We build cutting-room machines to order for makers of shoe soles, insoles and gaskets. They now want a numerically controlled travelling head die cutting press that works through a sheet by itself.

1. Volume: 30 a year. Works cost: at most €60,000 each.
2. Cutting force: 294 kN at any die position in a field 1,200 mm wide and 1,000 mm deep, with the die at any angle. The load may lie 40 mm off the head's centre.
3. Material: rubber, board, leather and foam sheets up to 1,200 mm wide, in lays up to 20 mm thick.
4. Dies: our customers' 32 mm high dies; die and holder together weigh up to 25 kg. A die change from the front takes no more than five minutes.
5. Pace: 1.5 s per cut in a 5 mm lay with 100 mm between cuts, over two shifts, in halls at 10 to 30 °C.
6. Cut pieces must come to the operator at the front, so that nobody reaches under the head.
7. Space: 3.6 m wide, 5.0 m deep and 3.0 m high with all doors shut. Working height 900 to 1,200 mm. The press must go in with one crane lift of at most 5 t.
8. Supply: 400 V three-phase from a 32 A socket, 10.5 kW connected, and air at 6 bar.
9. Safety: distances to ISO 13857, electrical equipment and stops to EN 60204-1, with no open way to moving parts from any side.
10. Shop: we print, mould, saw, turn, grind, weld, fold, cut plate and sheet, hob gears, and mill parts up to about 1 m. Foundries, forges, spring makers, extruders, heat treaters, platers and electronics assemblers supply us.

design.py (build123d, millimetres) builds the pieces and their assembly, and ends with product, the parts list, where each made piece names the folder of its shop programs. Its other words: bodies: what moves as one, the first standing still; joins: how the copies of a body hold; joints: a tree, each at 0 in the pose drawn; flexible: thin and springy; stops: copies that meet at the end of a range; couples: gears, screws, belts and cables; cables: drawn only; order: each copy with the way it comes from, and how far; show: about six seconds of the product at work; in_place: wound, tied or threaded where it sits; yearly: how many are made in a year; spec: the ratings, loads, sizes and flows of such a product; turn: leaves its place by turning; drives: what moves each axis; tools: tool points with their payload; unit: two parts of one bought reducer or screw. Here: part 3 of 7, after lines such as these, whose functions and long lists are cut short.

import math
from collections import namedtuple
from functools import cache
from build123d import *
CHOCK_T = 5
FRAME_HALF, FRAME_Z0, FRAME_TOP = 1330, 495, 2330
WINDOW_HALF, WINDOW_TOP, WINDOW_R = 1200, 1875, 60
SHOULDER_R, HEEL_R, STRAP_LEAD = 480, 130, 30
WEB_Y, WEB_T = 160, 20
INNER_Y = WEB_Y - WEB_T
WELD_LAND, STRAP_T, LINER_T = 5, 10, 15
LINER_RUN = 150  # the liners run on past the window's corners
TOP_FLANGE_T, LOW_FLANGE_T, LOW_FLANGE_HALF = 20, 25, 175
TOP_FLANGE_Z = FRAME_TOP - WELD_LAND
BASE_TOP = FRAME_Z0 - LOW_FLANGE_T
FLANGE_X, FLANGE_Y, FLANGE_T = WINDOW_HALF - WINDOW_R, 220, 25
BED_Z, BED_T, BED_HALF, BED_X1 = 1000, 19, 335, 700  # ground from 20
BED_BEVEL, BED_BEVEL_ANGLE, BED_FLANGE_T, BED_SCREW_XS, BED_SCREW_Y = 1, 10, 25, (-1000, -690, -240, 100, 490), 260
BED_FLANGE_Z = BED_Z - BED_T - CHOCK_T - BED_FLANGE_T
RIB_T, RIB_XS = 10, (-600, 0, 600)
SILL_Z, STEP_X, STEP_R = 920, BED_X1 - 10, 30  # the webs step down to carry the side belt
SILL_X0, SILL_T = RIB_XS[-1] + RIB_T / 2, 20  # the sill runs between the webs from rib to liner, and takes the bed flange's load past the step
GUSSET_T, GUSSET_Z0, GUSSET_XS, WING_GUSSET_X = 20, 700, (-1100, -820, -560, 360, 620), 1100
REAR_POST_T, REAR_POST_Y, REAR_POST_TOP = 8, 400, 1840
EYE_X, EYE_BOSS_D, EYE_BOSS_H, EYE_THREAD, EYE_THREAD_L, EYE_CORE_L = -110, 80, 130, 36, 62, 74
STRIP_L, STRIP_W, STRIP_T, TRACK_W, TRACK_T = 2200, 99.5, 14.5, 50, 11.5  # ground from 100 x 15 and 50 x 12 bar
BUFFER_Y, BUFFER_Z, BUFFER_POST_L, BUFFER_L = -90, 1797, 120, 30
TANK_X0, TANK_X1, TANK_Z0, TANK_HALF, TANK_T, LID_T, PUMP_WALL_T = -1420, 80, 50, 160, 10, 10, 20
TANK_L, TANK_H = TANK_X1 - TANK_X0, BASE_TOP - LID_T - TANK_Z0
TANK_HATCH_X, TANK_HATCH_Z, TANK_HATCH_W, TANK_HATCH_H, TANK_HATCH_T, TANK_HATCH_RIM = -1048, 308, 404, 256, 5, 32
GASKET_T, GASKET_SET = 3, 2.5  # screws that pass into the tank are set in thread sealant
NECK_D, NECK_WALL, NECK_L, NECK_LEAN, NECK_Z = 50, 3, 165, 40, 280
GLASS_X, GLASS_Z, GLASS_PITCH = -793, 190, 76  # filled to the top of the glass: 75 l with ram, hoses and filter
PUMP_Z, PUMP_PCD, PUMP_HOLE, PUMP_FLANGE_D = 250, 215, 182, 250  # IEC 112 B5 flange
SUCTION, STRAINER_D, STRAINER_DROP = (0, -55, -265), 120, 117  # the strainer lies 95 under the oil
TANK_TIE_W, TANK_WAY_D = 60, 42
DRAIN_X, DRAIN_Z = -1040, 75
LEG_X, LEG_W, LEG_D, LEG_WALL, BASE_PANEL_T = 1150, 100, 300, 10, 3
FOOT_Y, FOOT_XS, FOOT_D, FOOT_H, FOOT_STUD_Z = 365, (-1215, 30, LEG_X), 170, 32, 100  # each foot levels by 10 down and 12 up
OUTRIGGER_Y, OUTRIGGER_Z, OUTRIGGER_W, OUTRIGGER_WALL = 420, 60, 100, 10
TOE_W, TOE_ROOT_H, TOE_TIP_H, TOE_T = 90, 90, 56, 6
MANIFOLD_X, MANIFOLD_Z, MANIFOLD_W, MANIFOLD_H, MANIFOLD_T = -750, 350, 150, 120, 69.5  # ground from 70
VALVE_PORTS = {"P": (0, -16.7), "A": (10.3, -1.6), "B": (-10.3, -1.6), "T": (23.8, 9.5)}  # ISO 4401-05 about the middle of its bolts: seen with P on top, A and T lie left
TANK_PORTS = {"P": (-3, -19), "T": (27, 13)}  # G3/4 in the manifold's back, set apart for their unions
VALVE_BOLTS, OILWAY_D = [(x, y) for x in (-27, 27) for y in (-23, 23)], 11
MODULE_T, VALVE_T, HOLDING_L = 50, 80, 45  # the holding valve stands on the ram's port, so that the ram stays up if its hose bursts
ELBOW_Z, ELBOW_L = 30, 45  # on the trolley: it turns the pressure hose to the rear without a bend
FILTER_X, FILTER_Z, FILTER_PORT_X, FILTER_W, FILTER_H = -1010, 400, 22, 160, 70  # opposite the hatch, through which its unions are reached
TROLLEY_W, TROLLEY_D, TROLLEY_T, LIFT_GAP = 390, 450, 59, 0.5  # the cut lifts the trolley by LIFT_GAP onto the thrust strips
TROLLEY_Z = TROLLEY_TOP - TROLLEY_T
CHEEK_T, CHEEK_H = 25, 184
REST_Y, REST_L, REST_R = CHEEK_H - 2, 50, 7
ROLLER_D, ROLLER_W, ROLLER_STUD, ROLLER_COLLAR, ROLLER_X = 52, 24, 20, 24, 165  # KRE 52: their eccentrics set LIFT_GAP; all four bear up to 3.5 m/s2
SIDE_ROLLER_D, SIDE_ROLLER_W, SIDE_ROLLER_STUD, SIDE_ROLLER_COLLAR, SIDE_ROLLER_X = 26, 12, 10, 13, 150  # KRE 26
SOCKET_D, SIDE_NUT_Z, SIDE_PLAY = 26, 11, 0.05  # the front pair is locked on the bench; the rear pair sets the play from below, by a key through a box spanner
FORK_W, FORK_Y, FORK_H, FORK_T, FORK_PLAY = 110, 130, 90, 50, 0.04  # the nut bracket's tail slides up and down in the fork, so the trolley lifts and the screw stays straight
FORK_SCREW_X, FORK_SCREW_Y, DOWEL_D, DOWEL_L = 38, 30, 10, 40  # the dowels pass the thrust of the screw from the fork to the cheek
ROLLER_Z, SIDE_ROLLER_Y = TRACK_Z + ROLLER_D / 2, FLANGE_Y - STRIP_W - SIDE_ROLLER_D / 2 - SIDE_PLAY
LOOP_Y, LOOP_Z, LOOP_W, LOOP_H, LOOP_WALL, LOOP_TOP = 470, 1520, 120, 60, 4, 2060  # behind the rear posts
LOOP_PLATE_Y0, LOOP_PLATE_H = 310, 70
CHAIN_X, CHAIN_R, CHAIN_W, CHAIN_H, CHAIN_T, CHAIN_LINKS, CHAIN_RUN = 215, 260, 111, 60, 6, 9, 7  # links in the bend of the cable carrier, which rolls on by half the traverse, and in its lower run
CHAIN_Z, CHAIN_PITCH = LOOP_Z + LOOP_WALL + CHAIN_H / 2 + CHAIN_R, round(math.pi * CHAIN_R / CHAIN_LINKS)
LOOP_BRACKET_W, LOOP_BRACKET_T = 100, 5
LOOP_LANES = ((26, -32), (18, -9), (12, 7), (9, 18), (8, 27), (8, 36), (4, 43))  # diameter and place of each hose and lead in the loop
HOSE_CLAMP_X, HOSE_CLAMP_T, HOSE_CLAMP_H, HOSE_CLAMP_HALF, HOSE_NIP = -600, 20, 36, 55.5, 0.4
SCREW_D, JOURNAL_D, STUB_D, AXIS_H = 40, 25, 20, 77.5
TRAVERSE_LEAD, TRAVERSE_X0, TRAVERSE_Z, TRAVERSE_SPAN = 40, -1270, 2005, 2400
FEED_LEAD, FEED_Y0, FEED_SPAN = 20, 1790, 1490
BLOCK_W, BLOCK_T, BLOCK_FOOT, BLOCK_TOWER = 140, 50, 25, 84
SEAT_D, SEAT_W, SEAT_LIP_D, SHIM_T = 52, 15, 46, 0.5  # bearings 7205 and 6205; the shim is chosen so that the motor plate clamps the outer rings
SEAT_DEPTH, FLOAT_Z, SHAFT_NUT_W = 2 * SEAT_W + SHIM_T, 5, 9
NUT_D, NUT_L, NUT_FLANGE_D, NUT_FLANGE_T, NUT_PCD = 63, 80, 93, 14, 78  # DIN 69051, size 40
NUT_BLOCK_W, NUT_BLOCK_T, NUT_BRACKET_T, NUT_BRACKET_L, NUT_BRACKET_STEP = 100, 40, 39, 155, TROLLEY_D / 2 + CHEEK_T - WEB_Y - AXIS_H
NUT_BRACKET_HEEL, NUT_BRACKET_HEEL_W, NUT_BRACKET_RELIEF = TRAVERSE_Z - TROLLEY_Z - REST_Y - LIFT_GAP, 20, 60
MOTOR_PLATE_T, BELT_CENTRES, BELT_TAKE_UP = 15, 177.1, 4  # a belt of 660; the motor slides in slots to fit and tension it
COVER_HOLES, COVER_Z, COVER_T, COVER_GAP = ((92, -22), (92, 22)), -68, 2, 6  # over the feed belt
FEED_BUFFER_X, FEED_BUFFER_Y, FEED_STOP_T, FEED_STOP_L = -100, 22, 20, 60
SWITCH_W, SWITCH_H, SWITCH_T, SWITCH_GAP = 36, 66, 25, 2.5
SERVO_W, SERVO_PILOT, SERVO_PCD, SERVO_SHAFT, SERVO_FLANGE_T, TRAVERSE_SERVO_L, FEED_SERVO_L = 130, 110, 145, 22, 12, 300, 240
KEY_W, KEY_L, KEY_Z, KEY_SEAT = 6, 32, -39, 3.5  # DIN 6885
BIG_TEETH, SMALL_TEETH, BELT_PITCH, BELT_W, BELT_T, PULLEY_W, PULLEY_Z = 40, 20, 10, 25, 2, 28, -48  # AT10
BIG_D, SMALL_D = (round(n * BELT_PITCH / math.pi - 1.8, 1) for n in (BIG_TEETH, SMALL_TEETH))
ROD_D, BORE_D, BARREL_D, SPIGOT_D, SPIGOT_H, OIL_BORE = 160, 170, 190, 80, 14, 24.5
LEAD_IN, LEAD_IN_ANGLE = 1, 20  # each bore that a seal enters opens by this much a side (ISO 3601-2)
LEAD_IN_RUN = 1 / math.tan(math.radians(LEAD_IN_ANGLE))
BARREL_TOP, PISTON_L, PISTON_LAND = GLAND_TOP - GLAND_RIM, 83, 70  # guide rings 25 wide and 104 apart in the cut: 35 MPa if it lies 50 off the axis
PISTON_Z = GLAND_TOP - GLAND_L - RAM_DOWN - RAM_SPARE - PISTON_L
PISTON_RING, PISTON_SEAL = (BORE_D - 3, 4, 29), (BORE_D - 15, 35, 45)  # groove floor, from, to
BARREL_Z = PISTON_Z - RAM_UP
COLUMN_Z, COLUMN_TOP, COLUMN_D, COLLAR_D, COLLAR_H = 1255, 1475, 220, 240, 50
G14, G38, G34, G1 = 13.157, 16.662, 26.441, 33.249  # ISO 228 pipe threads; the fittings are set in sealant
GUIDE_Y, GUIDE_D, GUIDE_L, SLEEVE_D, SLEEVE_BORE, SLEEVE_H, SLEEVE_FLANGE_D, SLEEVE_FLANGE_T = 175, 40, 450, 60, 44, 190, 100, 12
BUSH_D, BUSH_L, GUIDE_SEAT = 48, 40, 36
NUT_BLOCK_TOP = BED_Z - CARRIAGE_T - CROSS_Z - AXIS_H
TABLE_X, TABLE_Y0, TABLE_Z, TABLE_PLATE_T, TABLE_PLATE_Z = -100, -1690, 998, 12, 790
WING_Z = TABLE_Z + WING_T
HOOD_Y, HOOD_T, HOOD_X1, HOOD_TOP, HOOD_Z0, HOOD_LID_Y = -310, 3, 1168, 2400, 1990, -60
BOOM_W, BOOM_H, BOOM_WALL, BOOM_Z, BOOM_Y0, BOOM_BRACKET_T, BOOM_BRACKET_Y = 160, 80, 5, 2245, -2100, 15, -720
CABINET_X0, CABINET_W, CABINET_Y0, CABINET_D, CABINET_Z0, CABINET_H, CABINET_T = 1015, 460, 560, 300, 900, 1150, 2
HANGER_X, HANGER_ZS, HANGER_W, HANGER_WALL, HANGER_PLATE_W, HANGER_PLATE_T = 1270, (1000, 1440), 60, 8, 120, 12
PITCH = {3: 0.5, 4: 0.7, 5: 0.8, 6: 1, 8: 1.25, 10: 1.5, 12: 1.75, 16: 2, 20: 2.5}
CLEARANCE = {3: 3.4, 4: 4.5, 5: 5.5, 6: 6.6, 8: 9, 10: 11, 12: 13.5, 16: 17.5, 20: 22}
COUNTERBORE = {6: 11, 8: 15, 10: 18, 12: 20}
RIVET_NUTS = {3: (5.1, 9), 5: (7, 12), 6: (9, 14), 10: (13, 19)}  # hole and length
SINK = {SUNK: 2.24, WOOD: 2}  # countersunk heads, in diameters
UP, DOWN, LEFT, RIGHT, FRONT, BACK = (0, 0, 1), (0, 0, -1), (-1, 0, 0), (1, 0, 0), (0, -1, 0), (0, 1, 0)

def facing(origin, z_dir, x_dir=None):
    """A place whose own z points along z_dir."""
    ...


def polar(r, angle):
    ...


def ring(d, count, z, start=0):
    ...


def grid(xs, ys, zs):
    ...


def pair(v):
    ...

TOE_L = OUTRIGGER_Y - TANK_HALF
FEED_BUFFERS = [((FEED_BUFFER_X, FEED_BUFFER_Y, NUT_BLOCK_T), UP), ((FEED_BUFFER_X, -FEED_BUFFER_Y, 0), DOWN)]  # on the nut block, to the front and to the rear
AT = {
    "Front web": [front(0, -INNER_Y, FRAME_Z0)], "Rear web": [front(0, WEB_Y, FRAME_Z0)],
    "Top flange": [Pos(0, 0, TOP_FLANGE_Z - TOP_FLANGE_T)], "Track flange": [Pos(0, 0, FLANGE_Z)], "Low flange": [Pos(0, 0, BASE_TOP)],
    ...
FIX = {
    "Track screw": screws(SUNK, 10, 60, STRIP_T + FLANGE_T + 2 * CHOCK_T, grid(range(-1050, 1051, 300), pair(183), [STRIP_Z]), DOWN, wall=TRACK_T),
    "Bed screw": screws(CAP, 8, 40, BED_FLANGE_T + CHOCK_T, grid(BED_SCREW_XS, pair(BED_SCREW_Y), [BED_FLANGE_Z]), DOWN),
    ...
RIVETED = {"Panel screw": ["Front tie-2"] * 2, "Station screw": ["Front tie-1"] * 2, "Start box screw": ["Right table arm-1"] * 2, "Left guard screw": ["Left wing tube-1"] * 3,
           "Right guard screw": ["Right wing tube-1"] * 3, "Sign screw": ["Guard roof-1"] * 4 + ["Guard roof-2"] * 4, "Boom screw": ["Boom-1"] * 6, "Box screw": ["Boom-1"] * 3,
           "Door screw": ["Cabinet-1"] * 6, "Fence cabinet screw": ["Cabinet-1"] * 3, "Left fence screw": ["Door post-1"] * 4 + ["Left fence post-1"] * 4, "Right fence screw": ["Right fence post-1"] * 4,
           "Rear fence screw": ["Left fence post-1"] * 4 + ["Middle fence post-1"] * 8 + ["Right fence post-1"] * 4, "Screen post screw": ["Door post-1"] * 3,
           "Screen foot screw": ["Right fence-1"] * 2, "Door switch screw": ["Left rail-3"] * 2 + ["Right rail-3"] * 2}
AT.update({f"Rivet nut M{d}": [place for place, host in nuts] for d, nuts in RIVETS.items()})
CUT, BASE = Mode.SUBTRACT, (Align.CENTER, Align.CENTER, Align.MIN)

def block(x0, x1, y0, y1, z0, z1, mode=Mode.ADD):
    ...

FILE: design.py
def rod(d, length, points=((0, 0, 0),), way=UP, mode=Mode.ADD):
    """Cylinders that start at the points and run along way."""
    with Locations(*[facing(p, way) for p in points]):
        Cylinder(d / 2, length, align=BASE, mode=mode)


def bore(d, length, points=((0, 0, 0),), way=UP):
    rod(d, length, points, way, CUT)


def outline(*corners):
    """A polygon; a third number rounds that corner."""
    turn = sum(a[0] * b[1] - a[1] * b[0] for a, b in zip(corners, corners[1:] + corners[:1]))
    with BuildSketch() as sketch:
        Polygon(*[c[:2] for c in corners[::1 if turn > 0 else -1]], align=None)
        for radius in sorted({c[2] for c in corners if len(c) > 2}):
            fillet([v for v in sketch.vertices() if any(c[2:] == (radius,) and math.dist(c[:2], (v.X, v.Y)) < 1e-4 for c in corners)], radius)
    return sketch.sketch


def oblong(x0, x1, y0, y1, radius=0):
    return outline(*[(x, y, radius)[:3 if radius else 2] for x, y in ((x0, y0), (x1, y0), (x1, y1), (x0, y1))])

def raise_up(sketch, z0, z1, mode=Mode.ADD, plane=None):
    """Extrudes a sketch from z0 to z1 above the plane."""
    extrude(sketch if z0 == 0 and plane is None else (plane or Plane.XY).offset(z0) * sketch, z1 - z0, dir=(plane or Plane.XY).z_dir, clean=False, mode=mode)


def box_tube(w, h, wall, length):
    raise_up(oblong(-w / 2, w / 2, -h / 2, h / 2, 1.5 * wall) - oblong(wall - w / 2, w / 2 - wall, wall - h / 2, h / 2 - wall, wall / 2), 0, length)


def hexagon(across_flats, z0, z1, mode=Mode.ADD):
    raise_up(outline(*[polar(across_flats / math.sqrt(3), 60 * k) for k in range(6)]), z0, z1, mode)


def strip(t, *path):
    """The section of a sheet of thickness t that is folded along path; the third number of a corner is its inside radius."""
    points, edges = [Vector(p[:2]) for p in path], ([], [])
    ways = [(b - a).normalized() for a, b in zip(points, points[1:])]
    for k, point in enumerate(points):
        before, after = ways[max(k - 1, 0)], ways[min(k, len(ways) - 1)]
        mitre = Vector(-before.Y - after.Y, before.X + after.X) * (t / 2 / (1 + before.dot(after)))
        for edge, hand in zip(edges, (1, -1)):
            inside = before.cross(after).Z * hand > 0
            edge.append((*tuple(point + mitre * hand)[:2], *[r if inside else r + t for r in path[k][2:]]))
    return outline(*edges[0], *edges[1][::-1])


def turned(*corners):
    """A section (diameter, z) for revolving about z; a third number chamfers that corner."""
    with BuildSketch() as sketch:
        Polygon(*[(c[0] / 2, c[1]) for c in corners], align=None)
        for size in {c[2] for c in corners if len(c) > 2}:
            chamfer([v for v in sketch.vertices() if any(c[2:] == (size,) and math.dist((c[0] / 2, c[1]), (v.X, v.Y)) < 1e-4 for c in corners)], size)
    return Plane.XZ * sketch.sketch


def spin(*corners, mode=Mode.ADD):
    revolve(turned(*corners), Axis.Z, mode=mode)


def groove(d, floor, z0, z1):
    """The corners of a groove in a diameter d, met at z0 first."""
    return (d, z0), (floor, z0), (floor, z1), (d, z1)


@cache
def drilled(*steps):
    """The room that a tap and drills leave along -z: (diameter, depth) for each; the drills have 118 degree points."""
    corners, point = [(0, 0.5), (steps[0][0], 0.5)], math.tan(math.radians(31)) / 2
    for k, ((d, to), (smaller, _)) in enumerate(zip(steps, (*steps[1:], (0, 0)))):
        corners += [(d, -to), (smaller, -to - (d - smaller) * point * (k > 0 or not smaller))]
    with BuildPart() as room:
        spin(*corners)
    return room.part


def port(at, out, *steps):
    add(facing(at, out) * drilled(*steps), mode=CUT)


def thread_depth(fix):
    return fix.wall or fix.length - fix.grip + 2 * PITCH[fix.d]


@cache
def screw_room(name, tapped):
    """What a screw of that name needs cut away: its clearance hole with countersink or counterbore, or its thread."""
    fix = FIX[name]
    d, free, pitch = fix.d, CLEARANCE[fix.d], PITCH[fix.d]
    if tapped and not fix.wall:
        return Pos(0, 0, -fix.grip) * drilled((d, thread_depth(fix)), (round(d - pitch + 0.01, 1), thread_depth(fix) + 2.5 * pitch))
    with BuildPart() as room:
        if tapped:
            rod(RIVET_NUTS[d][0] if name in RIVETED else d, fix.wall + 2.5, [(0, 0, 2 - fix.grip)], DOWN)
        elif fix.kind in SINK:
            spin((0, fix.sunk), (SINK[fix.kind] * d + 2 * fix.sunk, fix.sunk), (free, (free - SINK[fix.kind] * d) / 2), (free, -fix.grip), (0, -fix.grip))
        else:
            rod(free, fix.grip, way=DOWN)
            if fix.sunk:
                rod(COUNTERBORE.get(d, 2 * d), fix.sunk + 1)
    return room.part


def seats_in(piece, name):
    """The seats of the screws of that name, in the piece's own coordinates."""
    back = AT[piece][0].inverse()
    return [back * seat for seat in FIX[name].seats]


def screw_holes(part, piece, clear=(), tapped=()):
    """The clearance holes and tapped holes that the named screws need in this piece."""
    box = part.part.bounding_box(optimal=False)
    meets = lambda a, b: all(min(u, v) - 3 < top and max(u, v) + 3 > low for u, v, low, top in zip(a, b, box.min, box.max))
    near = [(name, seat) for name in (*clear, *tapped) for seat in seats_in(piece, name) if meets(seat.position, (seat * Pos(0, 0, -FIX[name].length)).position)]
    add([seat * screw_room(name, name in tapped) for name, seat in near], mode=CUT)


def perforated(piece, sketch, t, size, points, clear):
    """A sheet with square holes at the points, and clearance holes for the named screws."""
    face = sketch.face()
    holes = [Wire.make_polygon([(x + a * size / 2, y + b * size / 2) for a, b in ((-1, -1), (-1, 1), (1, 1), (1, -1))]) for x, y in points]
    for name in clear:
        spots = sorted({(round(seat.position.X, 6), round(seat.position.Y, 6), 0) for seat in seats_in(piece, name)})
        holes += [Wire.make_circle(CLEARANCE[FIX[name].d] / 2, Plane(spot)) for spot in spots if face.is_inside(spot)]
    with BuildPart() as p:
        raise_up(Face(face.outer_wire(), holes), 0, t)
    return p.part


def flat(piece, sketch, t, clear=(), tapped=()):
    """A piece of plate with its screw holes."""
    with BuildPart() as p:
        raise_up(sketch, 0, t)
        if clear or tapped:
            screw_holes(p, piece, clear, tapped)
    return p.part


def box_length(piece, w, h, wall, length, clear=(), tapped=()):
    """A length of rectangular tube with its screw holes."""
    with BuildPart() as p:
        box_tube(w, h, wall, length)
        if clear or tapped:
            screw_holes(p, piece, clear, tapped)
    return p.part


def round_length(piece, d, inside, length, tapped=()):
    """A length of round bar or tube."""
    with BuildPart() as p:
        rod(d, length)
        if inside:
            bore(inside, length)
        if tapped:
            screw_holes(p, piece, (), tapped)
    return p.part


def disc(d, *xy):
    with BuildSketch() as sketch:
        with Locations(*(xy or [(0, 0)])):
            Circle(d / 2)
    return sketch.sketch


def slot(length, width, x, y, angle=0):
    with BuildSketch() as sketch:
        with Locations((x, y)):
            SlotOverall(length, width, rotation=angle)
    return sketch.sketch


# ---- Frame
def web_outline():
    top, low = FRAME_TOP - FRAME_Z0, WINDOW_TOP - FRAME_Z0
    bed, sill = BED_FLANGE_Z - FRAME_Z0, SILL_Z - FRAME_Z0
    outside = outline((-FRAME_HALF, 0, HEEL_R), (FRAME_HALF, 0, HEEL_R), (FRAME_HALF, top, SHOULDER_R), (-FRAME_HALF, top))  # square corner for the boom
    return outside - outline((-WINDOW_HALF, bed, WINDOW_R), (STEP_X, bed), (STEP_X, sill, STEP_R), (WINDOW_HALF, sill, WINDOW_R), (WINDOW_HALF, low, WINDOW_R), (-WINDOW_HALF, low, WINDOW_R))


def make_front_web():
    return flat("Front web", web_outline(), WEB_T, tapped=["Block screw", "Switch screw", "Left upright screw", "Right upright screw"])


def make_rear_web():
    return flat("Rear web", web_outline(), WEB_T, tapped=["Feeder screw", "Box rear screw", "Service screw", "Earth screw"])


def make_top_flange():
    return flat("Top flange", oblong(WELD_LAND + STRAP_T - FRAME_HALF, FRAME_HALF - SHOULDER_R - STRAP_LEAD, -INNER_Y, INNER_Y), TOP_FLANGE_T, tapped=["Hood screw"])


def make_track_flange():
    return flat("Track flange", oblong(-FLANGE_X, FLANGE_X, -FLANGE_Y, FLANGE_Y), FLANGE_T, ["Track screw"])


def make_low_flange():
    return flat("Low flange", oblong(HEEL_R - FRAME_HALF, FRAME_HALF - HEEL_R, -LOW_FLANGE_HALF, LOW_FLANGE_HALF), LOW_FLANGE_T)


def bed_outline():
    return oblong(-FLANGE_X, BED_X1, -BED_HALF, BED_HALF)


def make_bed_flange():
    return flat("Bed flange", bed_outline(), BED_FLANGE_T, ["Bed screw"])


def make_bed_chock():
    return flat("Bed chock", bed_outline(), CHOCK_T, ["Bed screw"])


def make_bed_plate():
    """The tray rides over its bevelled front and rear edges."""
    with BuildPart() as p:
        flat_half, low = BED_HALF - BED_BEVEL / math.tan(math.radians(BED_BEVEL_ANGLE)), BED_T - BED_BEVEL
        raise_up(outline((-BED_HALF, 0), (BED_HALF, 0), (BED_HALF, low), (flat_half, BED_T), (-flat_half, BED_T), (-BED_HALF, low)), -FLANGE_X, BED_X1, plane=Plane.YZ)
        screw_holes(p, "Bed plate", tapped=["Bed screw"])
    return p.part


def make_sill():
    return flat("Sill", oblong(0, WINDOW_HALF + WELD_LAND - SILL_X0, -INNER_Y, INNER_Y), SILL_T)


def make_right_strap():
    mid, low, top, inset = -STRAP_T / 2, WELD_LAND + STRAP_T / 2, TOP_FLANGE_Z - FRAME_Z0 - STRAP_T / 2, WELD_LAND + STRAP_T
    path = [(WELD_LAND - SHOULDER_R - STRAP_LEAD, top), (mid, top, SHOULDER_R - inset), (mid, low, HEEL_R - inset), (WELD_LAND - HEEL_R - STRAP_LEAD, low)]
    return flat("Right strap", strip(STRAP_T, *path), 2 * INNER_Y)


def make_left_strap():
    mid, low = STRAP_T / 2, WELD_LAND + STRAP_T / 2
    path = [(mid, TOP_FLANGE_Z - FRAME_Z0), (mid, low, HEEL_R - WELD_LAND - STRAP_T), (HEEL_R + STRAP_LEAD - WELD_LAND, low)]
    return flat("Left strap", strip(STRAP_T, *path), 2 * INNER_Y)


def make_upright_liner():
    return flat("Upright liner", oblong(-INNER_Y, INNER_Y, 0, WINDOW_TOP - BED_FLANGE_Z + 2 * LINER_RUN), LINER_T)


def rib_outline(height):
    return oblong(-INNER_Y, INNER_Y, 0, height) - disc(120, (0, height / 2))


def make_beam_rib():
    return flat("Beam rib", rib_outline(TOP_FLANGE_Z - TOP_FLANGE_T - WINDOW_TOP), RIB_T)


def make_bed_rib():
    return flat("Bed rib", rib_outline(BED_FLANGE_Z - FRAME_Z0), RIB_T)


def gusset_outline(top):
    reach = BED_HALF - WEB_Y
    return outline((0, 0), (20, 0), (reach, TABLE_PLATE_Z - GUSSET_Z0), (reach, top - GUSSET_Z0), (0, top - GUSSET_Z0))


def make_front_gusset():
    return flat("Front gusset", gusset_outline(BED_FLANGE_Z), GUSSET_T, tapped=["Table screw"])


def make_rear_gusset():
    return flat("Rear gusset", gusset_outline(BED_FLANGE_Z), GUSSET_T)


def make_wing_gusset():
    return flat("Wing gusset", gusset_outline(SILL_Z - SILL_T), GUSSET_T, tapped=["Table screw"])


def hose_slot(y0=0, z0=0):
    return slot(130, 50, 250 - y0, 1710 - z0, 90)


def rear_post_outline():
    return oblong(0, REAR_POST_Y - WEB_Y, 0, REAR_POST_TOP - WING_Z) - hose_slot(WEB_Y, WING_Z)


def make_left_rear_post():
    return flat("Left rear post", rear_post_outline(), REAR_POST_T, tapped=["Left loop screw", "Fence frame screw"])


def make_right_rear_post():
    return flat("Right rear post", rear_post_outline(), REAR_POST_T, tapped=["Right loop screw", "Right screen screw"])


def make_eye_boss():
    with BuildPart() as p:
        spin((0, 0), (EYE_BOSS_D, 0, 3), (EYE_BOSS_D, EYE_BOSS_H, 2), (0, EYE_BOSS_H))
        bore(EYE_THREAD, EYE_THREAD_L, [(0, 0, EYE_BOSS_H)], DOWN)  # M36, for a DIN 580 eye
        bore(EYE_THREAD - 4, EYE_CORE_L, [(0, 0, EYE_BOSS_H)], DOWN)
    return p.part


def make_lifting_eye():
    with BuildPart() as p:
        spin((0, -54), (EYE_THREAD, -54, 2), (EYE_THREAD, 0), (75, 0), (75, 10), (44, 24), (0, 24))
        with Locations(Pos(0, 0, 65) * Rot(90, 0, 0)):
            Torus(49, 14)
    return p.part


def make_boom_bracket():
    rise = HOOD_TOP - BOOM_Z
    return flat("Boom bracket", outline((BOOM_BRACKET_Y, 0), (WEB_Y, 0), (WEB_Y, rise), (HOOD_Y, rise), (BOOM_BRACKET_Y + 55, BOOM_H), (BOOM_BRACKET_Y, BOOM_H)), BOOM_BRACKET_T, ["Boom screw"])


def make_hanger():
    return box_length("Hanger", HANGER_W, HANGER_W, HANGER_WALL, CABINET_Y0 - HANGER_PLATE_T - WEB_Y)


def make_hanger_plate():
    half = HANGER_PLATE_W / 2
    return flat("Hanger plate", oblong(-half, half, -half, half, 8) - disc(15), HANGER_PLATE_T, tapped=["Cabinet screw"])


def make_thrust_strip():
    return flat("Thrust strip", oblong(-STRIP_L / 2, STRIP_L / 2, -STRIP_W, 0), STRIP_T, ["Track screw"])


def make_strip_chock():
    return flat("Strip chock", oblong(-STRIP_L / 2, STRIP_L / 2, -STRIP_W, 0), CHOCK_T, ["Track screw"])


def make_track_chock():
    return flat("Track chock", oblong(-STRIP_L / 2, STRIP_L / 2, -TRACK_W, 0), CHOCK_T, ["Track screw"])


def make_track():
    return flat("Track", oblong(-STRIP_L / 2, STRIP_L / 2, -TRACK_W, 0), TRACK_T, tapped=["Track screw"])


BUFFER_THREAD = ((8, 23), (6.8, 27))


def make_buffer_post():
    with BuildPart() as p:
        rod(40, BUFFER_POST_L)
        port((0, 0, BUFFER_POST_L), UP, *BUFFER_THREAD)
    return p.part


def make_buffer():
    with BuildPart() as p:
        spin((0, -20), (8, -20), (8, 0), (40, 0), (40, BUFFER_L, 4), (0, BUFFER_L))
    return p.part


# ---- Base and power unit
def tank_opening(x=0, y=0):
    w, h = TANK_HATCH_W / 2 - TANK_HATCH_RIM, TANK_HATCH_H / 2 - TANK_HATCH_RIM
    return oblong(x - w, x + w, y - h, y + h, 20)


def hatch_outline():
    return oblong(-TANK_HATCH_W / 2, TANK_HATCH_W / 2, -TANK_HATCH_H / 2, TANK_HATCH_H / 2, 4)


def make_tank_front():
    sketch = oblong(0, TANK_L, 0, TANK_H) - tank_opening(TANK_HATCH_X - TANK_X0, TANK_HATCH_Z - TANK_Z0) - disc(G38, (DRAIN_X - TANK_X0, DRAIN_Z - TANK_Z0))
    return flat("Tank front", sketch, TANK_T, tapped=["Hatch screw", "Glass screw"])


def union_way(a, b):
    """The opening for two unions that reach into the tank."""
    return slot(math.dist(a, b) + TANK_WAY_D, TANK_WAY_D, (a[0] + b[0]) / 2, (a[1] + b[1]) / 2, math.degrees(math.atan2(b[1] - a[1], b[0] - a[0])))


def make_tank_back():
    manifold = union_way(*[(MANIFOLD_X - x - TANK_X0, MANIFOLD_Z + y - TANK_Z0) for x, y in TANK_PORTS.values()])
    oil_filter = union_way(*[(FILTER_X + x - TANK_X0, FILTER_Z - TANK_Z0) for x in pair(FILTER_PORT_X)])
    return flat("Tank back", oblong(0, TANK_L, 0, TANK_H) - manifold - oil_filter, TANK_T, tapped=["Manifold screw", "Filter screw"])


def make_tank_end():
    return flat("Tank end", oblong(TANK_T - TANK_HALF, TANK_HALF - TANK_T, 0, TANK_H), TANK_T)


def make_pump_wall():
    return flat("Pump wall", oblong(TANK_T - TANK_HALF, TANK_HALF - TANK_T, 0, TANK_H) - disc(PUMP_HOLE, (0, PUMP_Z - TANK_Z0)), PUMP_WALL_T, tapped=["Pump screw"])


def make_tank_floor():
    return flat("Tank floor", oblong(0, TANK_L - PUMP_WALL_T - TANK_T, TANK_T - TANK_HALF, TANK_HALF - TANK_T), TANK_T)


def make_tank_lid():
    return flat("Tank lid", oblong(0, TANK_L, -TANK_HALF, TANK_HALF), LID_T)


def make_tank_tie():
    return flat("Tank tie", oblong(*pair(TANK_TIE_W / 2), *pair(TANK_HALF - TANK_T)), TANK_T)


def make_drain_plug():
    with BuildPart() as p:
        spin((0, -TANK_T), (G38, -TANK_T, 1), (G38, 0), (22, 0), (22, 3), (0, 3))
        hexagon(17, 3, 9)
    return p.part


def make_leg():
    return box_length("Leg", LEG_W, LEG_D, LEG_WALL, BASE_TOP - OUTRIGGER_Z + LEG_WALL)


def make_base_panel():
    """It shuts the way under the frame from the table to the feeder."""
    return flat("Base panel", oblong(0, LEG_X - LEG_W / 2 - TANK_X1, 0, BASE_TOP - TANK_Z0), BASE_PANEL_T)


def outrigger(root):
    with BuildPart() as p:
        box_tube(OUTRIGGER_W, OUTRIGGER_W, OUTRIGGER_WALL, OUTRIGGER_Y - root)
        bore(CLEARANCE[20], OUTRIGGER_W / 2, [(0, 0, FOOT_Y - root)], FRONT)
    return p.part


def make_tank_outrigger():
    return outrigger(TANK_HALF)


def make_leg_outrigger():
    return outrigger(LEG_D / 2)


def make_toe_sole():
    return flat("Toe sole", oblong(TOE_T - TOE_W / 2, TOE_W / 2 - TOE_T, 0, TOE_L) - disc(CLEARANCE[20], (0, FOOT_Y - TANK_HALF)), OUTRIGGER_WALL)


def make_toe_cheek():
    return flat("Toe cheek", outline((0, 0), (TOE_L, 0), (TOE_L, TOE_TIP_H), (0, TOE_ROOT_H)), TOE_T)


def make_toe_top():
    return flat("Toe top", oblong(TOE_T - TOE_W / 2, TOE_W / 2 - TOE_T, 0, TOE_L) - disc(CLEARANCE[20], (0, FOOT_Y - TANK_HALF)), TOE_T)


def make_levelling_foot():
    with BuildPart() as p:
        spin((0, 0), (FOOT_D, 0, 3), (FOOT_D, FOOT_H - 2, 3), (60, FOOT_H), (20, FOOT_H), (20, FOOT_STUD_Z, 1.5), (0, FOOT_STUD_Z))
    return p.part


def nut(d, across_flats, height):
    with BuildPart() as p:
        hexagon(across_flats, 0, height)
        spin((d, 0), (across_flats, 0), (1.16 * across_flats, height / 10), (1.16 * across_flats, 0.9 * height), (across_flats, height), (d, height), mode=Mode.INTERSECT)
    return p.part


def make_foot_nut():
    return nut(20, 30, 18)


def make_foot_lock_nut():
    return nut(20, 30, 18)


def make_tank_gasket():
    return flat("Tank gasket", hatch_outline() - tank_opening(), GASKET_T, ["Hatch screw"])


def make_tank_hatch():
    return flat("Tank hatch", hatch_outline() - disc(40, (0, NECK_Z - TANK_HATCH_Z)), TANK_HATCH_T, ["Hatch screw"])


def make_filler_neck():
    with BuildPart() as p:
        spin((NECK_D - 2 * NECK_WALL, -NECK_D), (NECK_D, -NECK_D), (NECK_D, NECK_L), (NECK_D - 2 * NECK_WALL, NECK_L))
        split(bisect_by=Plane((0, 0, 0), z_dir=(0, *polar(1, 180 - NECK_LEAN))), keep=Keep.TOP)
    return p.part


def make_filler_cap():
    with BuildPart() as p:
        plug = NECK_D - 2 * NECK_WALL + 1
        spin((0, -18), (plug, -18, 2), (plug, 0), (72, 0), (72, 26, 5), (0, 26))
    return p.part


def make_sight_glass():
    with BuildPart() as p:
        raise_up(slot(GLASS_PITCH + 30, 30, 0, 0, 90), 0, 17)
        raise_up(slot(48, 14, 0, 0, 90), 14, 17, CUT)
        screw_holes(p, "Sight glass", ["Glass screw"])
    return p.part


def make_pump():
    with BuildPart() as p:
        spin((0, -110), (130, -110), (PUMP_HOLE - 2, -25), (PUMP_HOLE - 2, 0), (PUMP_FLANGE_D, 0), (PUMP_FLANGE_D, 14), (0, 14))
        bore(150, 30, [(0, 0, 14)], DOWN)
        raise_up(oblong(-45, 45, -55, 55, 20), -290, -110)
        bore(G1, 18, [SUCTION], BACK)
        screw_holes(p, "Pump", ["Pump screw"])
    return p.part


def make_pump_gasket():
    return flat("Pump gasket", disc(PUMP_FLANGE_D) - disc(PUMP_HOLE), GASKET_T, ["Pump screw"])


def make_strainer():
    with BuildPart() as p:
        spin((0, -STRAINER_DROP), (STRAINER_D, -STRAINER_DROP, 4), (STRAINER_D, 42 - STRAINER_DROP, 4), (G1, 42 - STRAINER_DROP), (G1, 15, 1), (0, 15))
        hexagon(41, -12, 0)
        bore(26, STRAINER_DROP, [(0, 0, 15)], DOWN)
    return p.part


def make_manifold_gasket():
    return flat("Manifold gasket", oblong(*pair(MANIFOLD_W / 2), *pair(MANIFOLD_H / 2)) - union_way(*TANK_PORTS.values()), GASKET_T, ["Manifold screw"])


def finned_motor(d, z0, z1, cowl, fins):
    """The ribbed frame of an induction motor along z, with its fan cowl."""
    rod(d - 22, z1 - z0, [(0, 0, z0)])
    with PolarLocations(d / 2 - 7, fins):
        with Locations((0, 0, z0)):
            Box(12, 3, z1 - z0, align=BASE)
    spin((0, z1), (d, z1), (d, z1 + cowl, cowl / 4), (0, z1 + cowl))


def make_pump_motor():
    with BuildPart() as p:
        spin((0, 0), (PUMP_FLANGE_D, 0), (PUMP_FLANGE_D, 14), (150, 14), (170, 80), (0, 80))
        finned_motor(220, 80, 250, 85, 24)
        raise_up(oblong(-55, 55, 90, 155, 8), 90, 200)
        screw_holes(p, "Pump motor", ["Pump screw"])
    return p.part


def make_manifold():
    with BuildPart() as p:
        block(-MANIFOLD_W / 2, MANIFOLD_W / 2, -MANIFOLD_H / 2, MANIFOLD_H / 2, 0, MANIFOLD_T)
        mid, (a, b) = MANIFOLD_T / 2, (VALVE_PORTS["A"], VALVE_PORTS["B"])
        for name in "PT":
            port((*TANK_PORTS[name], 0), DOWN, (G34, 18), (OIL_BORE, 23))
            port((*VALVE_PORTS[name], MANIFOLD_T), UP, (OILWAY_D, MANIFOLD_T - 22))
        for xy in (a, b):
            port((*xy, MANIFOLD_T), UP, (OILWAY_D, mid + 7))
        port((a[0], MANIFOLD_H / 2, mid), BACK, (G34, 18), (OIL_BORE, 23), (OILWAY_D - 1, MANIFOLD_H / 2 - a[1]))
        port((-MANIFOLD_W / 2, b[1], mid), LEFT, (G38, 13), (15, 17), (OILWAY_D - 1, MANIFOLD_W / 2 + b[0]))
        port((VALVE_PORTS["P"][0], -MANIFOLD_H / 2, mid), FRONT, (G14, 13), (11.8, 17), (5, MANIFOLD_H / 2 + VALVE_PORTS["P"][1]))
        screw_holes(p, "Manifold", ["Manifold screw"], ["Valve screw"])
    return p.part


def make_relief_valve():
    with BuildPart() as p:
        block(-50, 50, -35, 35, 0, MODULE_T)
        rod(28, 45, [(-50, 0, MODULE_T / 2)], LEFT)
        bore(OILWAY_D, MODULE_T, [(*xy, 0) for xy in VALVE_PORTS.values()])
        screw_holes(p, "Relief valve", ["Valve screw"])
    return p.part


def make_holding_valve():
    """Its nipple screws into the ram's port; the hose's union screws into its outer end."""
    with BuildPart() as p:
        rod(G38, 9, way=DOWN)
        hexagon(22, 0, 10)
        block(-20, 20, -20, 20, 10, HOLDING_L)
        rod(28, 35, [(0, 20, (10 + HOLDING_L) / 2)], BACK)
        bore(G38, 13, [(0, 0, HOLDING_L)], DOWN)
        bore(8, HOLDING_L + 9, [(0, 0, -9)])
    return p.part


def make_ram_valve():
    with BuildPart() as p:
        block(-50, 50, -35, 35, 0, VALVE_T)
        rod(60, 290, [(-145, 0, 40)], RIGHT)
        with Locations(*grid(pair(80), [0], [82])):
            Box(28, 28, 30)
        bore(11.5, VALVE_T, [(*xy, 30) for xy in VALVE_BOLTS])
        screw_holes(p, "Ram valve", ["Valve screw"])
    return p.part


def filter_flange():
    return oblong(*pair(FILTER_W / 2), *pair(FILTER_H / 2), 8)


def make_oil_filter():
    with BuildPart() as p:
        raise_up(filter_flange(), 0, 8)
        block(-42, 42, -25, 25, 8, 100)
        rod(94, 150, [(0, -25, 58)], FRONT)
        bore(G34, 18, grid(pair(FILTER_PORT_X), [0], [0]))
        screw_holes(p, "Oil filter", ["Filter screw"])
    return p.part


def make_filter_gasket():
    return flat("Filter gasket", filter_flange() - union_way(*[(x, 0) for x in pair(FILTER_PORT_X)]), GASKET_T, ["Filter screw"])


def union(thread, depth, across_flats, nipple_d, nipple_l, inside):
    with BuildPart() as p:
        rod(thread, depth, way=DOWN)
        hexagon(across_flats, 0, 10)
        rod(nipple_d, 10 + nipple_l)
        if inside:
            bore(inside, depth + 10 + nipple_l, [(0, 0, -depth)])
    return p.part


def make_pressure_switch():
    return union(G14, 10, 27, 26, 45, 0)


def make_pressure_union():
    return union(G34, 15, 32, 27, 18, 16)


def make_tank_union():
    return union(G34, 15, 32, 28, 18, 19)


def make_pressure_elbow():
    with BuildPart() as p:
        rod(G34, 15, way=DOWN)
        hexagon(32, 0, 10)
        block(-14, 14, -14, 14, 10, ELBOW_Z + 14)
        rod(27, ELBOW_L, [(0, 0, ELBOW_Z)], RIGHT)
        bore(16, ELBOW_Z + 23, [(0, 0, -15)])
        bore(15.5, ELBOW_L, [(0, 0, ELBOW_Z)], RIGHT)
    return p.part


def make_return_union():
    return union(G38, 9, 22, 18, 16, 10)


def make_air_fitting():
    return union(G14, 9, 17, 14, 12, 7)


# ---- Trolley
def make_trolley():
    with BuildPart() as p:
        block(-TROLLEY_W / 2, TROLLEY_W / 2, -TROLLEY_D / 2, TROLLEY_D / 2, 0, TROLLEY_T)
        spin((0, 0), (SPIGOT_D + 2 * LEAD_IN, 0), (SPIGOT_D, LEAD_IN * LEAD_IN_RUN), (SPIGOT_D, SPIGOT_H + 1), (0, SPIGOT_H + 1), mode=CUT)
        bore(GUIDE_D, GUIDE_SEAT, [(0, GUIDE_Y, 0)])
        port((TROLLEY_W / 2, 0, TROLLEY_T / 2), RIGHT, (G34, 18), (OIL_BORE, TROLLEY_W / 2 + 12))
        port((0, 0, SPIGOT_H + 1), DOWN, (22, 12))
        studs = grid(pair(SIDE_ROLLER_X), pair(SIDE_ROLLER_Y), [0])
        bore(SIDE_ROLLER_COLLAR, TROLLEY_T, studs)
        bore(SOCKET_D, TROLLEY_T - SIDE_NUT_Z, studs)
        screw_holes(p, "Trolley", ["Rod screw", "Guide screw"], ["Cheek screw", "Distributor screw", "Setter screw", "Probe screw"])
    return p.part


def cheek_outline():
    return oblong(-TROLLEY_W / 2, TROLLEY_W / 2, 0, CHEEK_H, 3)


def make_cheek():
    with BuildPart() as p:
        raise_up(cheek_outline() - slot(REST_L + 2 * REST_R, 2 * REST_R, 0, REST_Y + REST_R), 0, CHEEK_T)
        bore(ROLLER_COLLAR, CHEEK_T, grid(pair(ROLLER_X), [ROLLER_Z - TROLLEY_Z], [0]))
        bore(DOWEL_D, CHEEK_T, grid(pair(FORK_SCREW_X), [FORK_Y], [0]))
        screw_holes(p, "Cheek", ["Cheek screw"], ["Bracket screw"])
    return p.part


def make_roller_stud():
    with BuildPart() as p:
        spin((0, -ROLLER_W - 1), (30, -ROLLER_W - 1), (30, 0), (ROLLER_COLLAR, 0), (ROLLER_COLLAR, 18), (ROLLER_STUD, 18), (ROLLER_STUD, 41, 1), (0, 41))
    return p.part


def make_roller():
    with BuildPart() as p:
        spin((30.1, -ROLLER_W - 1), (ROLLER_D, -ROLLER_W - 1, 1), (ROLLER_D, -1, 1), (30.1, -1))
    return p.part


def make_roller_nut():
    return nut(ROLLER_STUD, 30, 10)


def make_side_roller_stud():
    with BuildPart() as p:
        spin((0, -23), (SIDE_ROLLER_STUD, -23, 0.5), (SIDE_ROLLER_STUD, -9), (SIDE_ROLLER_COLLAR, -9), (SIDE_ROLLER_COLLAR, 0), (17, 0), (17, SIDE_ROLLER_W + 1), (0, SIDE_ROLLER_W + 1))
        hexagon(5, 8, SIDE_ROLLER_W + 1, CUT)
        hexagon(5, -23, -18, CUT)
    return p.part


def make_side_roller():
    with BuildPart() as p:
        spin((17.1, 1), (SIDE_ROLLER_D, 1, 0.5), (SIDE_ROLLER_D, SIDE_ROLLER_W + 1, 0.5), (17.1, SIDE_ROLLER_W + 1))
    return p.part


def make_side_roller_nut():
    return nut(SIDE_ROLLER_STUD, 16, 5)


def make_dowel():
    with BuildPart() as p:
        spin((0, 0), (DOWEL_D + 0.02, 0, 1), (DOWEL_D + 0.02, DOWEL_L, 1), (0, DOWEL_L))
    return p.part


def make_oil_distributor():
    with BuildPart() as p:
        block(-51, 51, -20, 20, -22, 0)
        bore(11, 8, grid((-30, -10, 10, 30), [-20], [-11]), BACK)
        screw_holes(p, "Oil distributor", ["Distributor screw"])
    return p.part


def make_loop_bracket():
    mid, top = LOOP_BRACKET_T / 2, LOOP_TOP - TROLLEY_Z - LOOP_BRACKET_T / 2
    return flat("Loop bracket", strip(LOOP_BRACKET_T, (mid, FORK_Y - FORK_H / 2), (mid, top, 6), (LOOP_Y + LOOP_W / 2 - TROLLEY_D / 2 - CHEEK_T, top)), LOOP_BRACKET_W, ["Loop bracket screw"], ["Hose clamp screw"])


def make_loop_support():
    half = LOOP_W / 2
    return flat("Loop support", oblong(-half, half, 0, LOOP_H) - oblong(LOOP_WALL - half, half - LOOP_WALL, LOOP_WALL, LOOP_H), 2 * WINDOW_HALF, tapped=["Hose clamp screw"])


def make_cable_carrier():
    """Its lower run, its bend, and the first link of the upper run. The rest of that run changes its length, and is listed with the hoses"""
    with BuildPart() as p:
        outer, inner, step = CHAIN_R + CHAIN_H / 2, CHAIN_R - CHAIN_H / 2, 180 / CHAIN_LINKS
        links = [Rot(0, 0, step * (k + 0.5) - 90) * Pos(CHAIN_R, 0) * Rot(0, 0, 90) for k in range(CHAIN_LINKS)]
        links += [Pos(-CHAIN_PITCH / 2, CHAIN_R), *[Pos(-CHAIN_PITCH * (k + 0.5), -CHAIN_R) for k in range(CHAIN_RUN)]]
        band = (disc(2 * outer) - disc(2 * inner) & oblong(0, outer, -outer, outer)) + oblong(-CHAIN_PITCH, 0, inner, outer) + oblong(-CHAIN_PITCH * CHAIN_RUN, 0, -outer, -inner)
        for z in (0, CHAIN_W - CHAIN_T):
            raise_up(band - [link * slot(60, 18, 0, 0) for link in links], z, z + CHAIN_T)
        with Locations(*links):
            with Locations(*grid([0], pair(CHAIN_H / 2 - 4), [CHAIN_T])):
                Box(24, 5, CHAIN_W - 2 * CHAIN_T, align=BASE)
    return p.part


def make_hose_clamp():
    """A bridge over the loop's hoses and leads, with a step that nips each."""
    half, edges = HOSE_CLAMP_HALF, [y - d / 2 - 0.2 for d, y in LOOP_LANES] + [LOOP_LANES[-1][1] + LOOP_LANES[-1][0] / 2 + 0.2]
    steps = [(y, d - HOSE_NIP) for k, (d, _) in enumerate(LOOP_LANES) for y in edges[k:k + 2]]
    steps = [corner for corner in steps if steps.count(corner) == 1]
    return flat("Hose clamp", outline((-half, 0), (edges[0], 0), *steps, (edges[-1], 0), (half, 0), (half, HOSE_CLAMP_H), (-half, HOSE_CLAMP_H)), HOSE_CLAMP_T, ["Hose clamp screw"])


def make_loop_end_plate():
    return flat("Loop end plate", oblong(LOOP_PLATE_Y0 - LOOP_Y, LOOP_W / 2, -LOOP_PLATE_H, 0), REAR_POST_T, ["Left loop screw"])


# ---- Screw drives
def screw_block_outline(spare=0):
    foot, tower, ear, sole = BLOCK_W / 2, BLOCK_TOWER / 2, BLOCK_FOOT - AXIS_H, -AXIS_H - spare
    return outline((-foot, sole), (foot, sole), (foot, ear), (tower, ear, 4), (tower, tower, 6), (-tower, tower, 6), (-tower, ear, 4), (-foot, ear))


def make_screw_block():
    with BuildPart() as p:
        raise_up(screw_block_outline(), 0, BLOCK_T)
        spin((0, 0), (SEAT_D + 1, 0), (SEAT_D, 0.5), (SEAT_D, SEAT_DEPTH), (SEAT_LIP_D, SEAT_DEPTH), (SEAT_LIP_D, BLOCK_T), (0, BLOCK_T), mode=CUT)
        screw_holes(p, "Screw block", ["Block screw"], ["Motor plate screw"])
    return p.part

MOTOR_PLATE_XS = (-BLOCK_W / 2, round(BELT_CENTRES + BLOCK_W / 2))


def motor_plate_outline():
    pilot = slot(SERVO_PILOT + 0.3 + 2 * BELT_TAKE_UP, SERVO_PILOT + 0.3, BELT_CENTRES, 0)
    return oblong(*MOTOR_PLATE_XS, *pair(SERVO_W / 2), 8) - disc(SEAT_LIP_D) - pilot


def servo_slots():
    return [slot(CLEARANCE[8] + 2 * BELT_TAKE_UP, CLEARANCE[8], BELT_CENTRES + x, y) for x, y, z in ring(SERVO_PCD, 4, 0, 45)]


def make_motor_plate():
    return flat("Motor plate", motor_plate_outline() - servo_slots() - disc(FIX["Belt cover screw"].d, *COVER_HOLES), MOTOR_PLATE_T, ["Motor plate screw"])


def make_servo_nut():
    with BuildPart() as p:
        add(nut(8, 13, 6.8))
        spin((8, 6.8), (12.2, 6.8), (10.4, 9.2), (8, 9.2))
    return p.part


def make_belt_cover():
    with BuildPart() as p:
        mid, relief, deep = COVER_T / 2, 2 * COVER_T + 1, COVER_T - COVER_Z - MOTOR_PLATE_T
        x0, x1, y = MOTOR_PLATE_XS[0] - COVER_GAP, MOTOR_PLATE_XS[1] + COVER_GAP, SERVO_W / 2 + COVER_GAP
        raise_up(strip(COVER_T, (x0 + mid, deep), (x0 + mid, mid, COVER_T), (x1 - mid, mid, COVER_T), (x1 - mid, deep)), relief - y, y - relief, plane=Plane.XZ)
        raise_up(strip(COVER_T, (mid - y, deep), (mid - y, mid, COVER_T), (y - mid, mid, COVER_T), (y - mid, deep)), x0 + relief, x1 - relief, plane=Plane.YZ)
        screw_holes(p, "Belt cover", ["Belt cover screw"])
    return p.part


def make_cover_spacer():
    return round_length("Cover spacer", 14, 7, -COVER_Z - MOTOR_PLATE_T)


def make_shim():
    return round_length("Shim", SEAT_D - 0.1, 42, SHIM_T)


def ball_screw(span):
    """Rolled 40 mm ball screw with ends machined for bearings 7205 and 6205, KMK 5 nuts and a keyed pulley."""
    with BuildPart() as p:
        seat, far = 2 * SEAT_W, span - FLOAT_Z - SEAT_W
        spin((0, -62), (STUB_D, -62, 1), (STUB_D, -12), (JOURNAL_D, -12, 1), (JOURNAL_D, seat), (31, seat), (31, BLOCK_T + 2), (SCREW_D, BLOCK_T + 2, 2),
             (SCREW_D, span - BLOCK_T - 2, 2), (31, span - BLOCK_T - 2), (31, far), (JOURNAL_D, far), (JOURNAL_D, span + 6, 1), (0, span + 6))
        raise_up(slot(KEY_L, KEY_W, 0, KEY_Z, 90), STUB_D / 2 - KEY_SEAT, STUB_D, CUT, Plane.YZ)
    return p.part


def make_screw_key():
    return flat("Screw key", slot(KEY_L, KEY_W, 0, 0, 90), KEY_W)


def make_traverse_screw():
    return ball_screw(TRAVERSE_SPAN)


def make_feed_screw():
    return ball_screw(FEED_SPAN)


def ball_nut(piece):
    with BuildPart() as p:
        spin((SCREW_D + 0.1, -NUT_FLANGE_T), (NUT_FLANGE_D, -NUT_FLANGE_T, 1), (NUT_FLANGE_D, 0), (NUT_D - 0.04, 0), (NUT_D - 0.04, NUT_L - NUT_FLANGE_T, 1), (SCREW_D + 0.1, NUT_L - NUT_FLANGE_T))
        screw_holes(p, piece, ["Nut screw"])
    return p.part


def make_traverse_nut():
    return ball_nut("Traverse nut")


def make_feed_nut():
    return ball_nut("Feed nut")


def nut_holder(sketch, t):
    raise_up(sketch, 0, t)
    spin((0, 0), (NUT_D + 1, 0), (NUT_D, 0.5), (NUT_D, t), (0, t), mode=CUT)


def nut_bracket_outline(spare=0):
    half, seat = NUT_BLOCK_W / 2, NUT_BRACKET_STEP - spare
    relief = [(-NUT_BRACKET_RELIEF, seat), (-NUT_BRACKET_RELIEF, NUT_BRACKET_STEP + 8, 3), (-half + 5, NUT_BRACKET_STEP + 8, 3)]
    heel = [(-half + 5, 0, 3), (-NUT_BRACKET_HEEL - spare, 0), (-NUT_BRACKET_HEEL - spare, -NUT_BRACKET_HEEL_W), (-half + 5, -NUT_BRACKET_HEEL_W, 3)]
    return outline((-half + 5, -half), (half, -half, 10), (half, half + spare), (-NUT_BRACKET_L, half + spare), (-NUT_BRACKET_L, seat), *relief, *heel)


def make_nut_bracket():
    with BuildPart() as p:
        nut_holder(nut_bracket_outline(), NUT_BRACKET_T)
        screw_holes(p, "Nut bracket", tapped=["Nut screw"])
    return p.part


FORK_SLOT_W, FORK_SLOT_T = NUT_BRACKET_T + FORK_PLAY, NUT_BLOCK_W / 2 - NUT_BRACKET_STEP + FORK_PLAY


def make_nut_fork():
    with BuildPart() as p:
        block(*pair(FORK_W / 2), *pair(FORK_H / 2), 0, FORK_T)
        block(*pair(FORK_SLOT_W / 2), *pair(FORK_H / 2), 0, FORK_SLOT_T, CUT)
        bore(DOWEL_D, FORK_T, grid(pair(FORK_SCREW_X), [0], [0]))
        screw_holes(p, "Nut fork", ["Bracket screw"])
    return p.part


def nut_block_outline(spare=0):
    half, wing = NUT_BLOCK_W / 2, FEED_BUFFER_X - 25
    return outline((wing, -half, 10), (half, -half, 10), (half, NUT_BLOCK_TOP + spare), (-half, NUT_BLOCK_TOP + spare), (-half, half, 10), (wing, half, 10))


def make_nut_block():
    with BuildPart() as p:
        nut_holder(nut_block_outline(), NUT_BLOCK_T)
        for seat in FEED_BUFFERS:
            port(*seat, *BUFFER_THREAD)
        screw_holes(p, "Nut block", tapped=["Nut screw", "Nut block screw"])
    return p.part


def race(inside, outside, width):
    with BuildPart() as p:
        spin((inside, 0, 0.3), (outside, 0, 0.3), (outside, width, 0.3), (inside, width, 0.3))
    return p.part


def make_thrust_bearing_inner():
    return race(JOURNAL_D, 38.4, SEAT_W)


def make_thrust_bearing_outer():
    return race(38.5, SEAT_D, SEAT_W)


def make_screw_bearing_inner():
    return race(JOURNAL_D, 33.6, SEAT_W)


def make_screw_bearing_outer():
    return race(33.7, SEAT_D, SEAT_W)


def make_shaft_nut():
    with BuildPart() as p:
        spin((JOURNAL_D, 0), (38, 0), (38, SHAFT_NUT_W - 3), (32, SHAFT_NUT_W), (JOURNAL_D, SHAFT_NUT_W))
        with PolarLocations(19, 4):
            Box(4, 5, 2 * SHAFT_NUT_W, mode=CUT)
    return p.part


def servo(piece, width, length, pilot, fixing, shaft):
    with BuildPart() as p:
        half = width / 2
        raise_up(oblong(-half, half, -half, half, 6), 0, length)
        with GridLocations(width - 22, width - 22, 2, 2):
            with Locations((0, 0, SERVO_FLANGE_T)):
                Box(25, 25, length, align=BASE, mode=CUT)
        with PolarLocations(half, 4):
            with Locations(*grid([0], pair(22), [0.35 * length])):
                Box(4, 5, 0.5 * length, mode=CUT)
        rod(pilot, 3.5, way=DOWN)
        rod(26, 28, grid([half], pair(20), [length - 30]), RIGHT)  # M23 sockets for power and encoder
        bore(shaft + 0.1, 43.5, [(0, 0, -3.5)])
        screw_holes(p, piece, [fixing])
    return p.part


def rotor(d, length, key):
    with BuildPart() as p:
        spin((0, -length), (d, -length, 1), (d, 39.9), (0, 39.9))
        block(0, d / 2 + 2.5, -key / 2, key / 2, 4 - length, -22)
    return p.part


def make_traverse_servo():
    return servo("Traverse servo", SERVO_W, TRAVERSE_SERVO_L, SERVO_PILOT, "Servo screw", SERVO_SHAFT)


def make_traverse_rotor():
    return rotor(SERVO_SHAFT, 58, 6)


def make_feed_servo():
    return servo("Feed servo", SERVO_W, FEED_SERVO_L, SERVO_PILOT, "Servo screw", SERVO_SHAFT)


def make_feed_rotor():
    return rotor(SERVO_SHAFT, 58, 6)


def pulley(piece, d, teeth, shaft, grub, flanges=()):
    with BuildPart() as p:
        rod(d, PULLEY_W)
        with PolarLocations(d / 2, teeth):
            Box(5, 5, 2 * PULLEY_W, mode=CUT)
        for z in flanges:
            rod(d + 8, 1, [(0, 0, z)])
        rod(shaft + 22, 12, way=DOWN)
        bore(shaft, PULLEY_W + 12, [(0, 0, -12)])
        block(0, shaft / 2 + 2.8, -3, 3, -12, PULLEY_W, CUT)
        screw_holes(p, piece, tapped=[grub])
    return p.part


def make_screw_pulley():
    return pulley("Screw pulley", BIG_D, BIG_TEETH, STUB_D, "Screw pulley grub")


def make_motor_pulley():
    return pulley("Motor pulley", SMALL_D, SMALL_TEETH, SERVO_SHAFT, "Motor pulley grub", (0, PULLEY_W - 1))


def wrap(r0, r1, centres):
    """The outline that lies round two wheels, the second one along x."""
    angle = math.degrees(math.acos((r0 - r1) / centres))
    a, b = polar(r0, angle), polar(r1, angle)
    with BuildSketch() as sketch:
        with BuildLine():
            ThreePointArc(a, (-r0, 0), (a[0], -a[1]))
            Line((a[0], -a[1]), (centres + b[0], -b[1]))
            ThreePointArc((centres + b[0], -b[1]), (centres + r1, 0), (centres + b[0], b[1]))
            Line((centres + b[0], b[1]), a)
        make_face()
    return sketch.sketch


def make_toothed_belt():
    return flat("Toothed belt", wrap(BIG_D / 2 + BELT_T, SMALL_D / 2 + BELT_T, BELT_CENTRES) - wrap(BIG_D / 2, SMALL_D / 2, BELT_CENTRES), BELT_W)


def make_limit_switch():
    return flat("Limit switch", oblong(*pair(SWITCH_W / 2), *pair(SWITCH_H / 2), 2), SWITCH_T, ["Switch screw"])


# ---- Ram
O_CORD, O_DEPTH, O_WIDTH = 3, 4.7, 4  # static O-rings: cord, groove depth on the diameter, groove width
ROD_L, BARREL_L, COLUMN_L, SOCKET_Z = TROLLEY_Z - PISTON_Z, BARREL_TOP - BARREL_Z, COLUMN_TOP - COLUMN_Z, BARREL_Z - COLUMN_Z


def o_groove(seat, z):
    return groove(seat - 0.1, seat - O_DEPTH, z - O_WIDTH / 2, z + O_WIDTH / 2)


def make_piston_rod():
    with BuildPart() as p:
        piston, step = BORE_D - 0.4, PISTON_LAND
        spin((OIL_BORE, 3), (120, 3), (120, 0), (piston, 0, 1), *groove(piston, *PISTON_RING), *groove(piston, *PISTON_SEAL), (piston, step), (BORE_D - 4, step), (BORE_D - 4, PISTON_L),
             (ROD_D, PISTON_L), (ROD_D, ROD_L, 2), (SPIGOT_D - 0.1, ROD_L), *o_groove(SPIGOT_D, ROD_L + SPIGOT_H / 2), (SPIGOT_D - 0.1, ROD_L + SPIGOT_H, 1), (OIL_BORE, ROD_L + SPIGOT_H))
        screw_holes(p, "Piston rod", tapped=["Rod screw"])
    return p.part
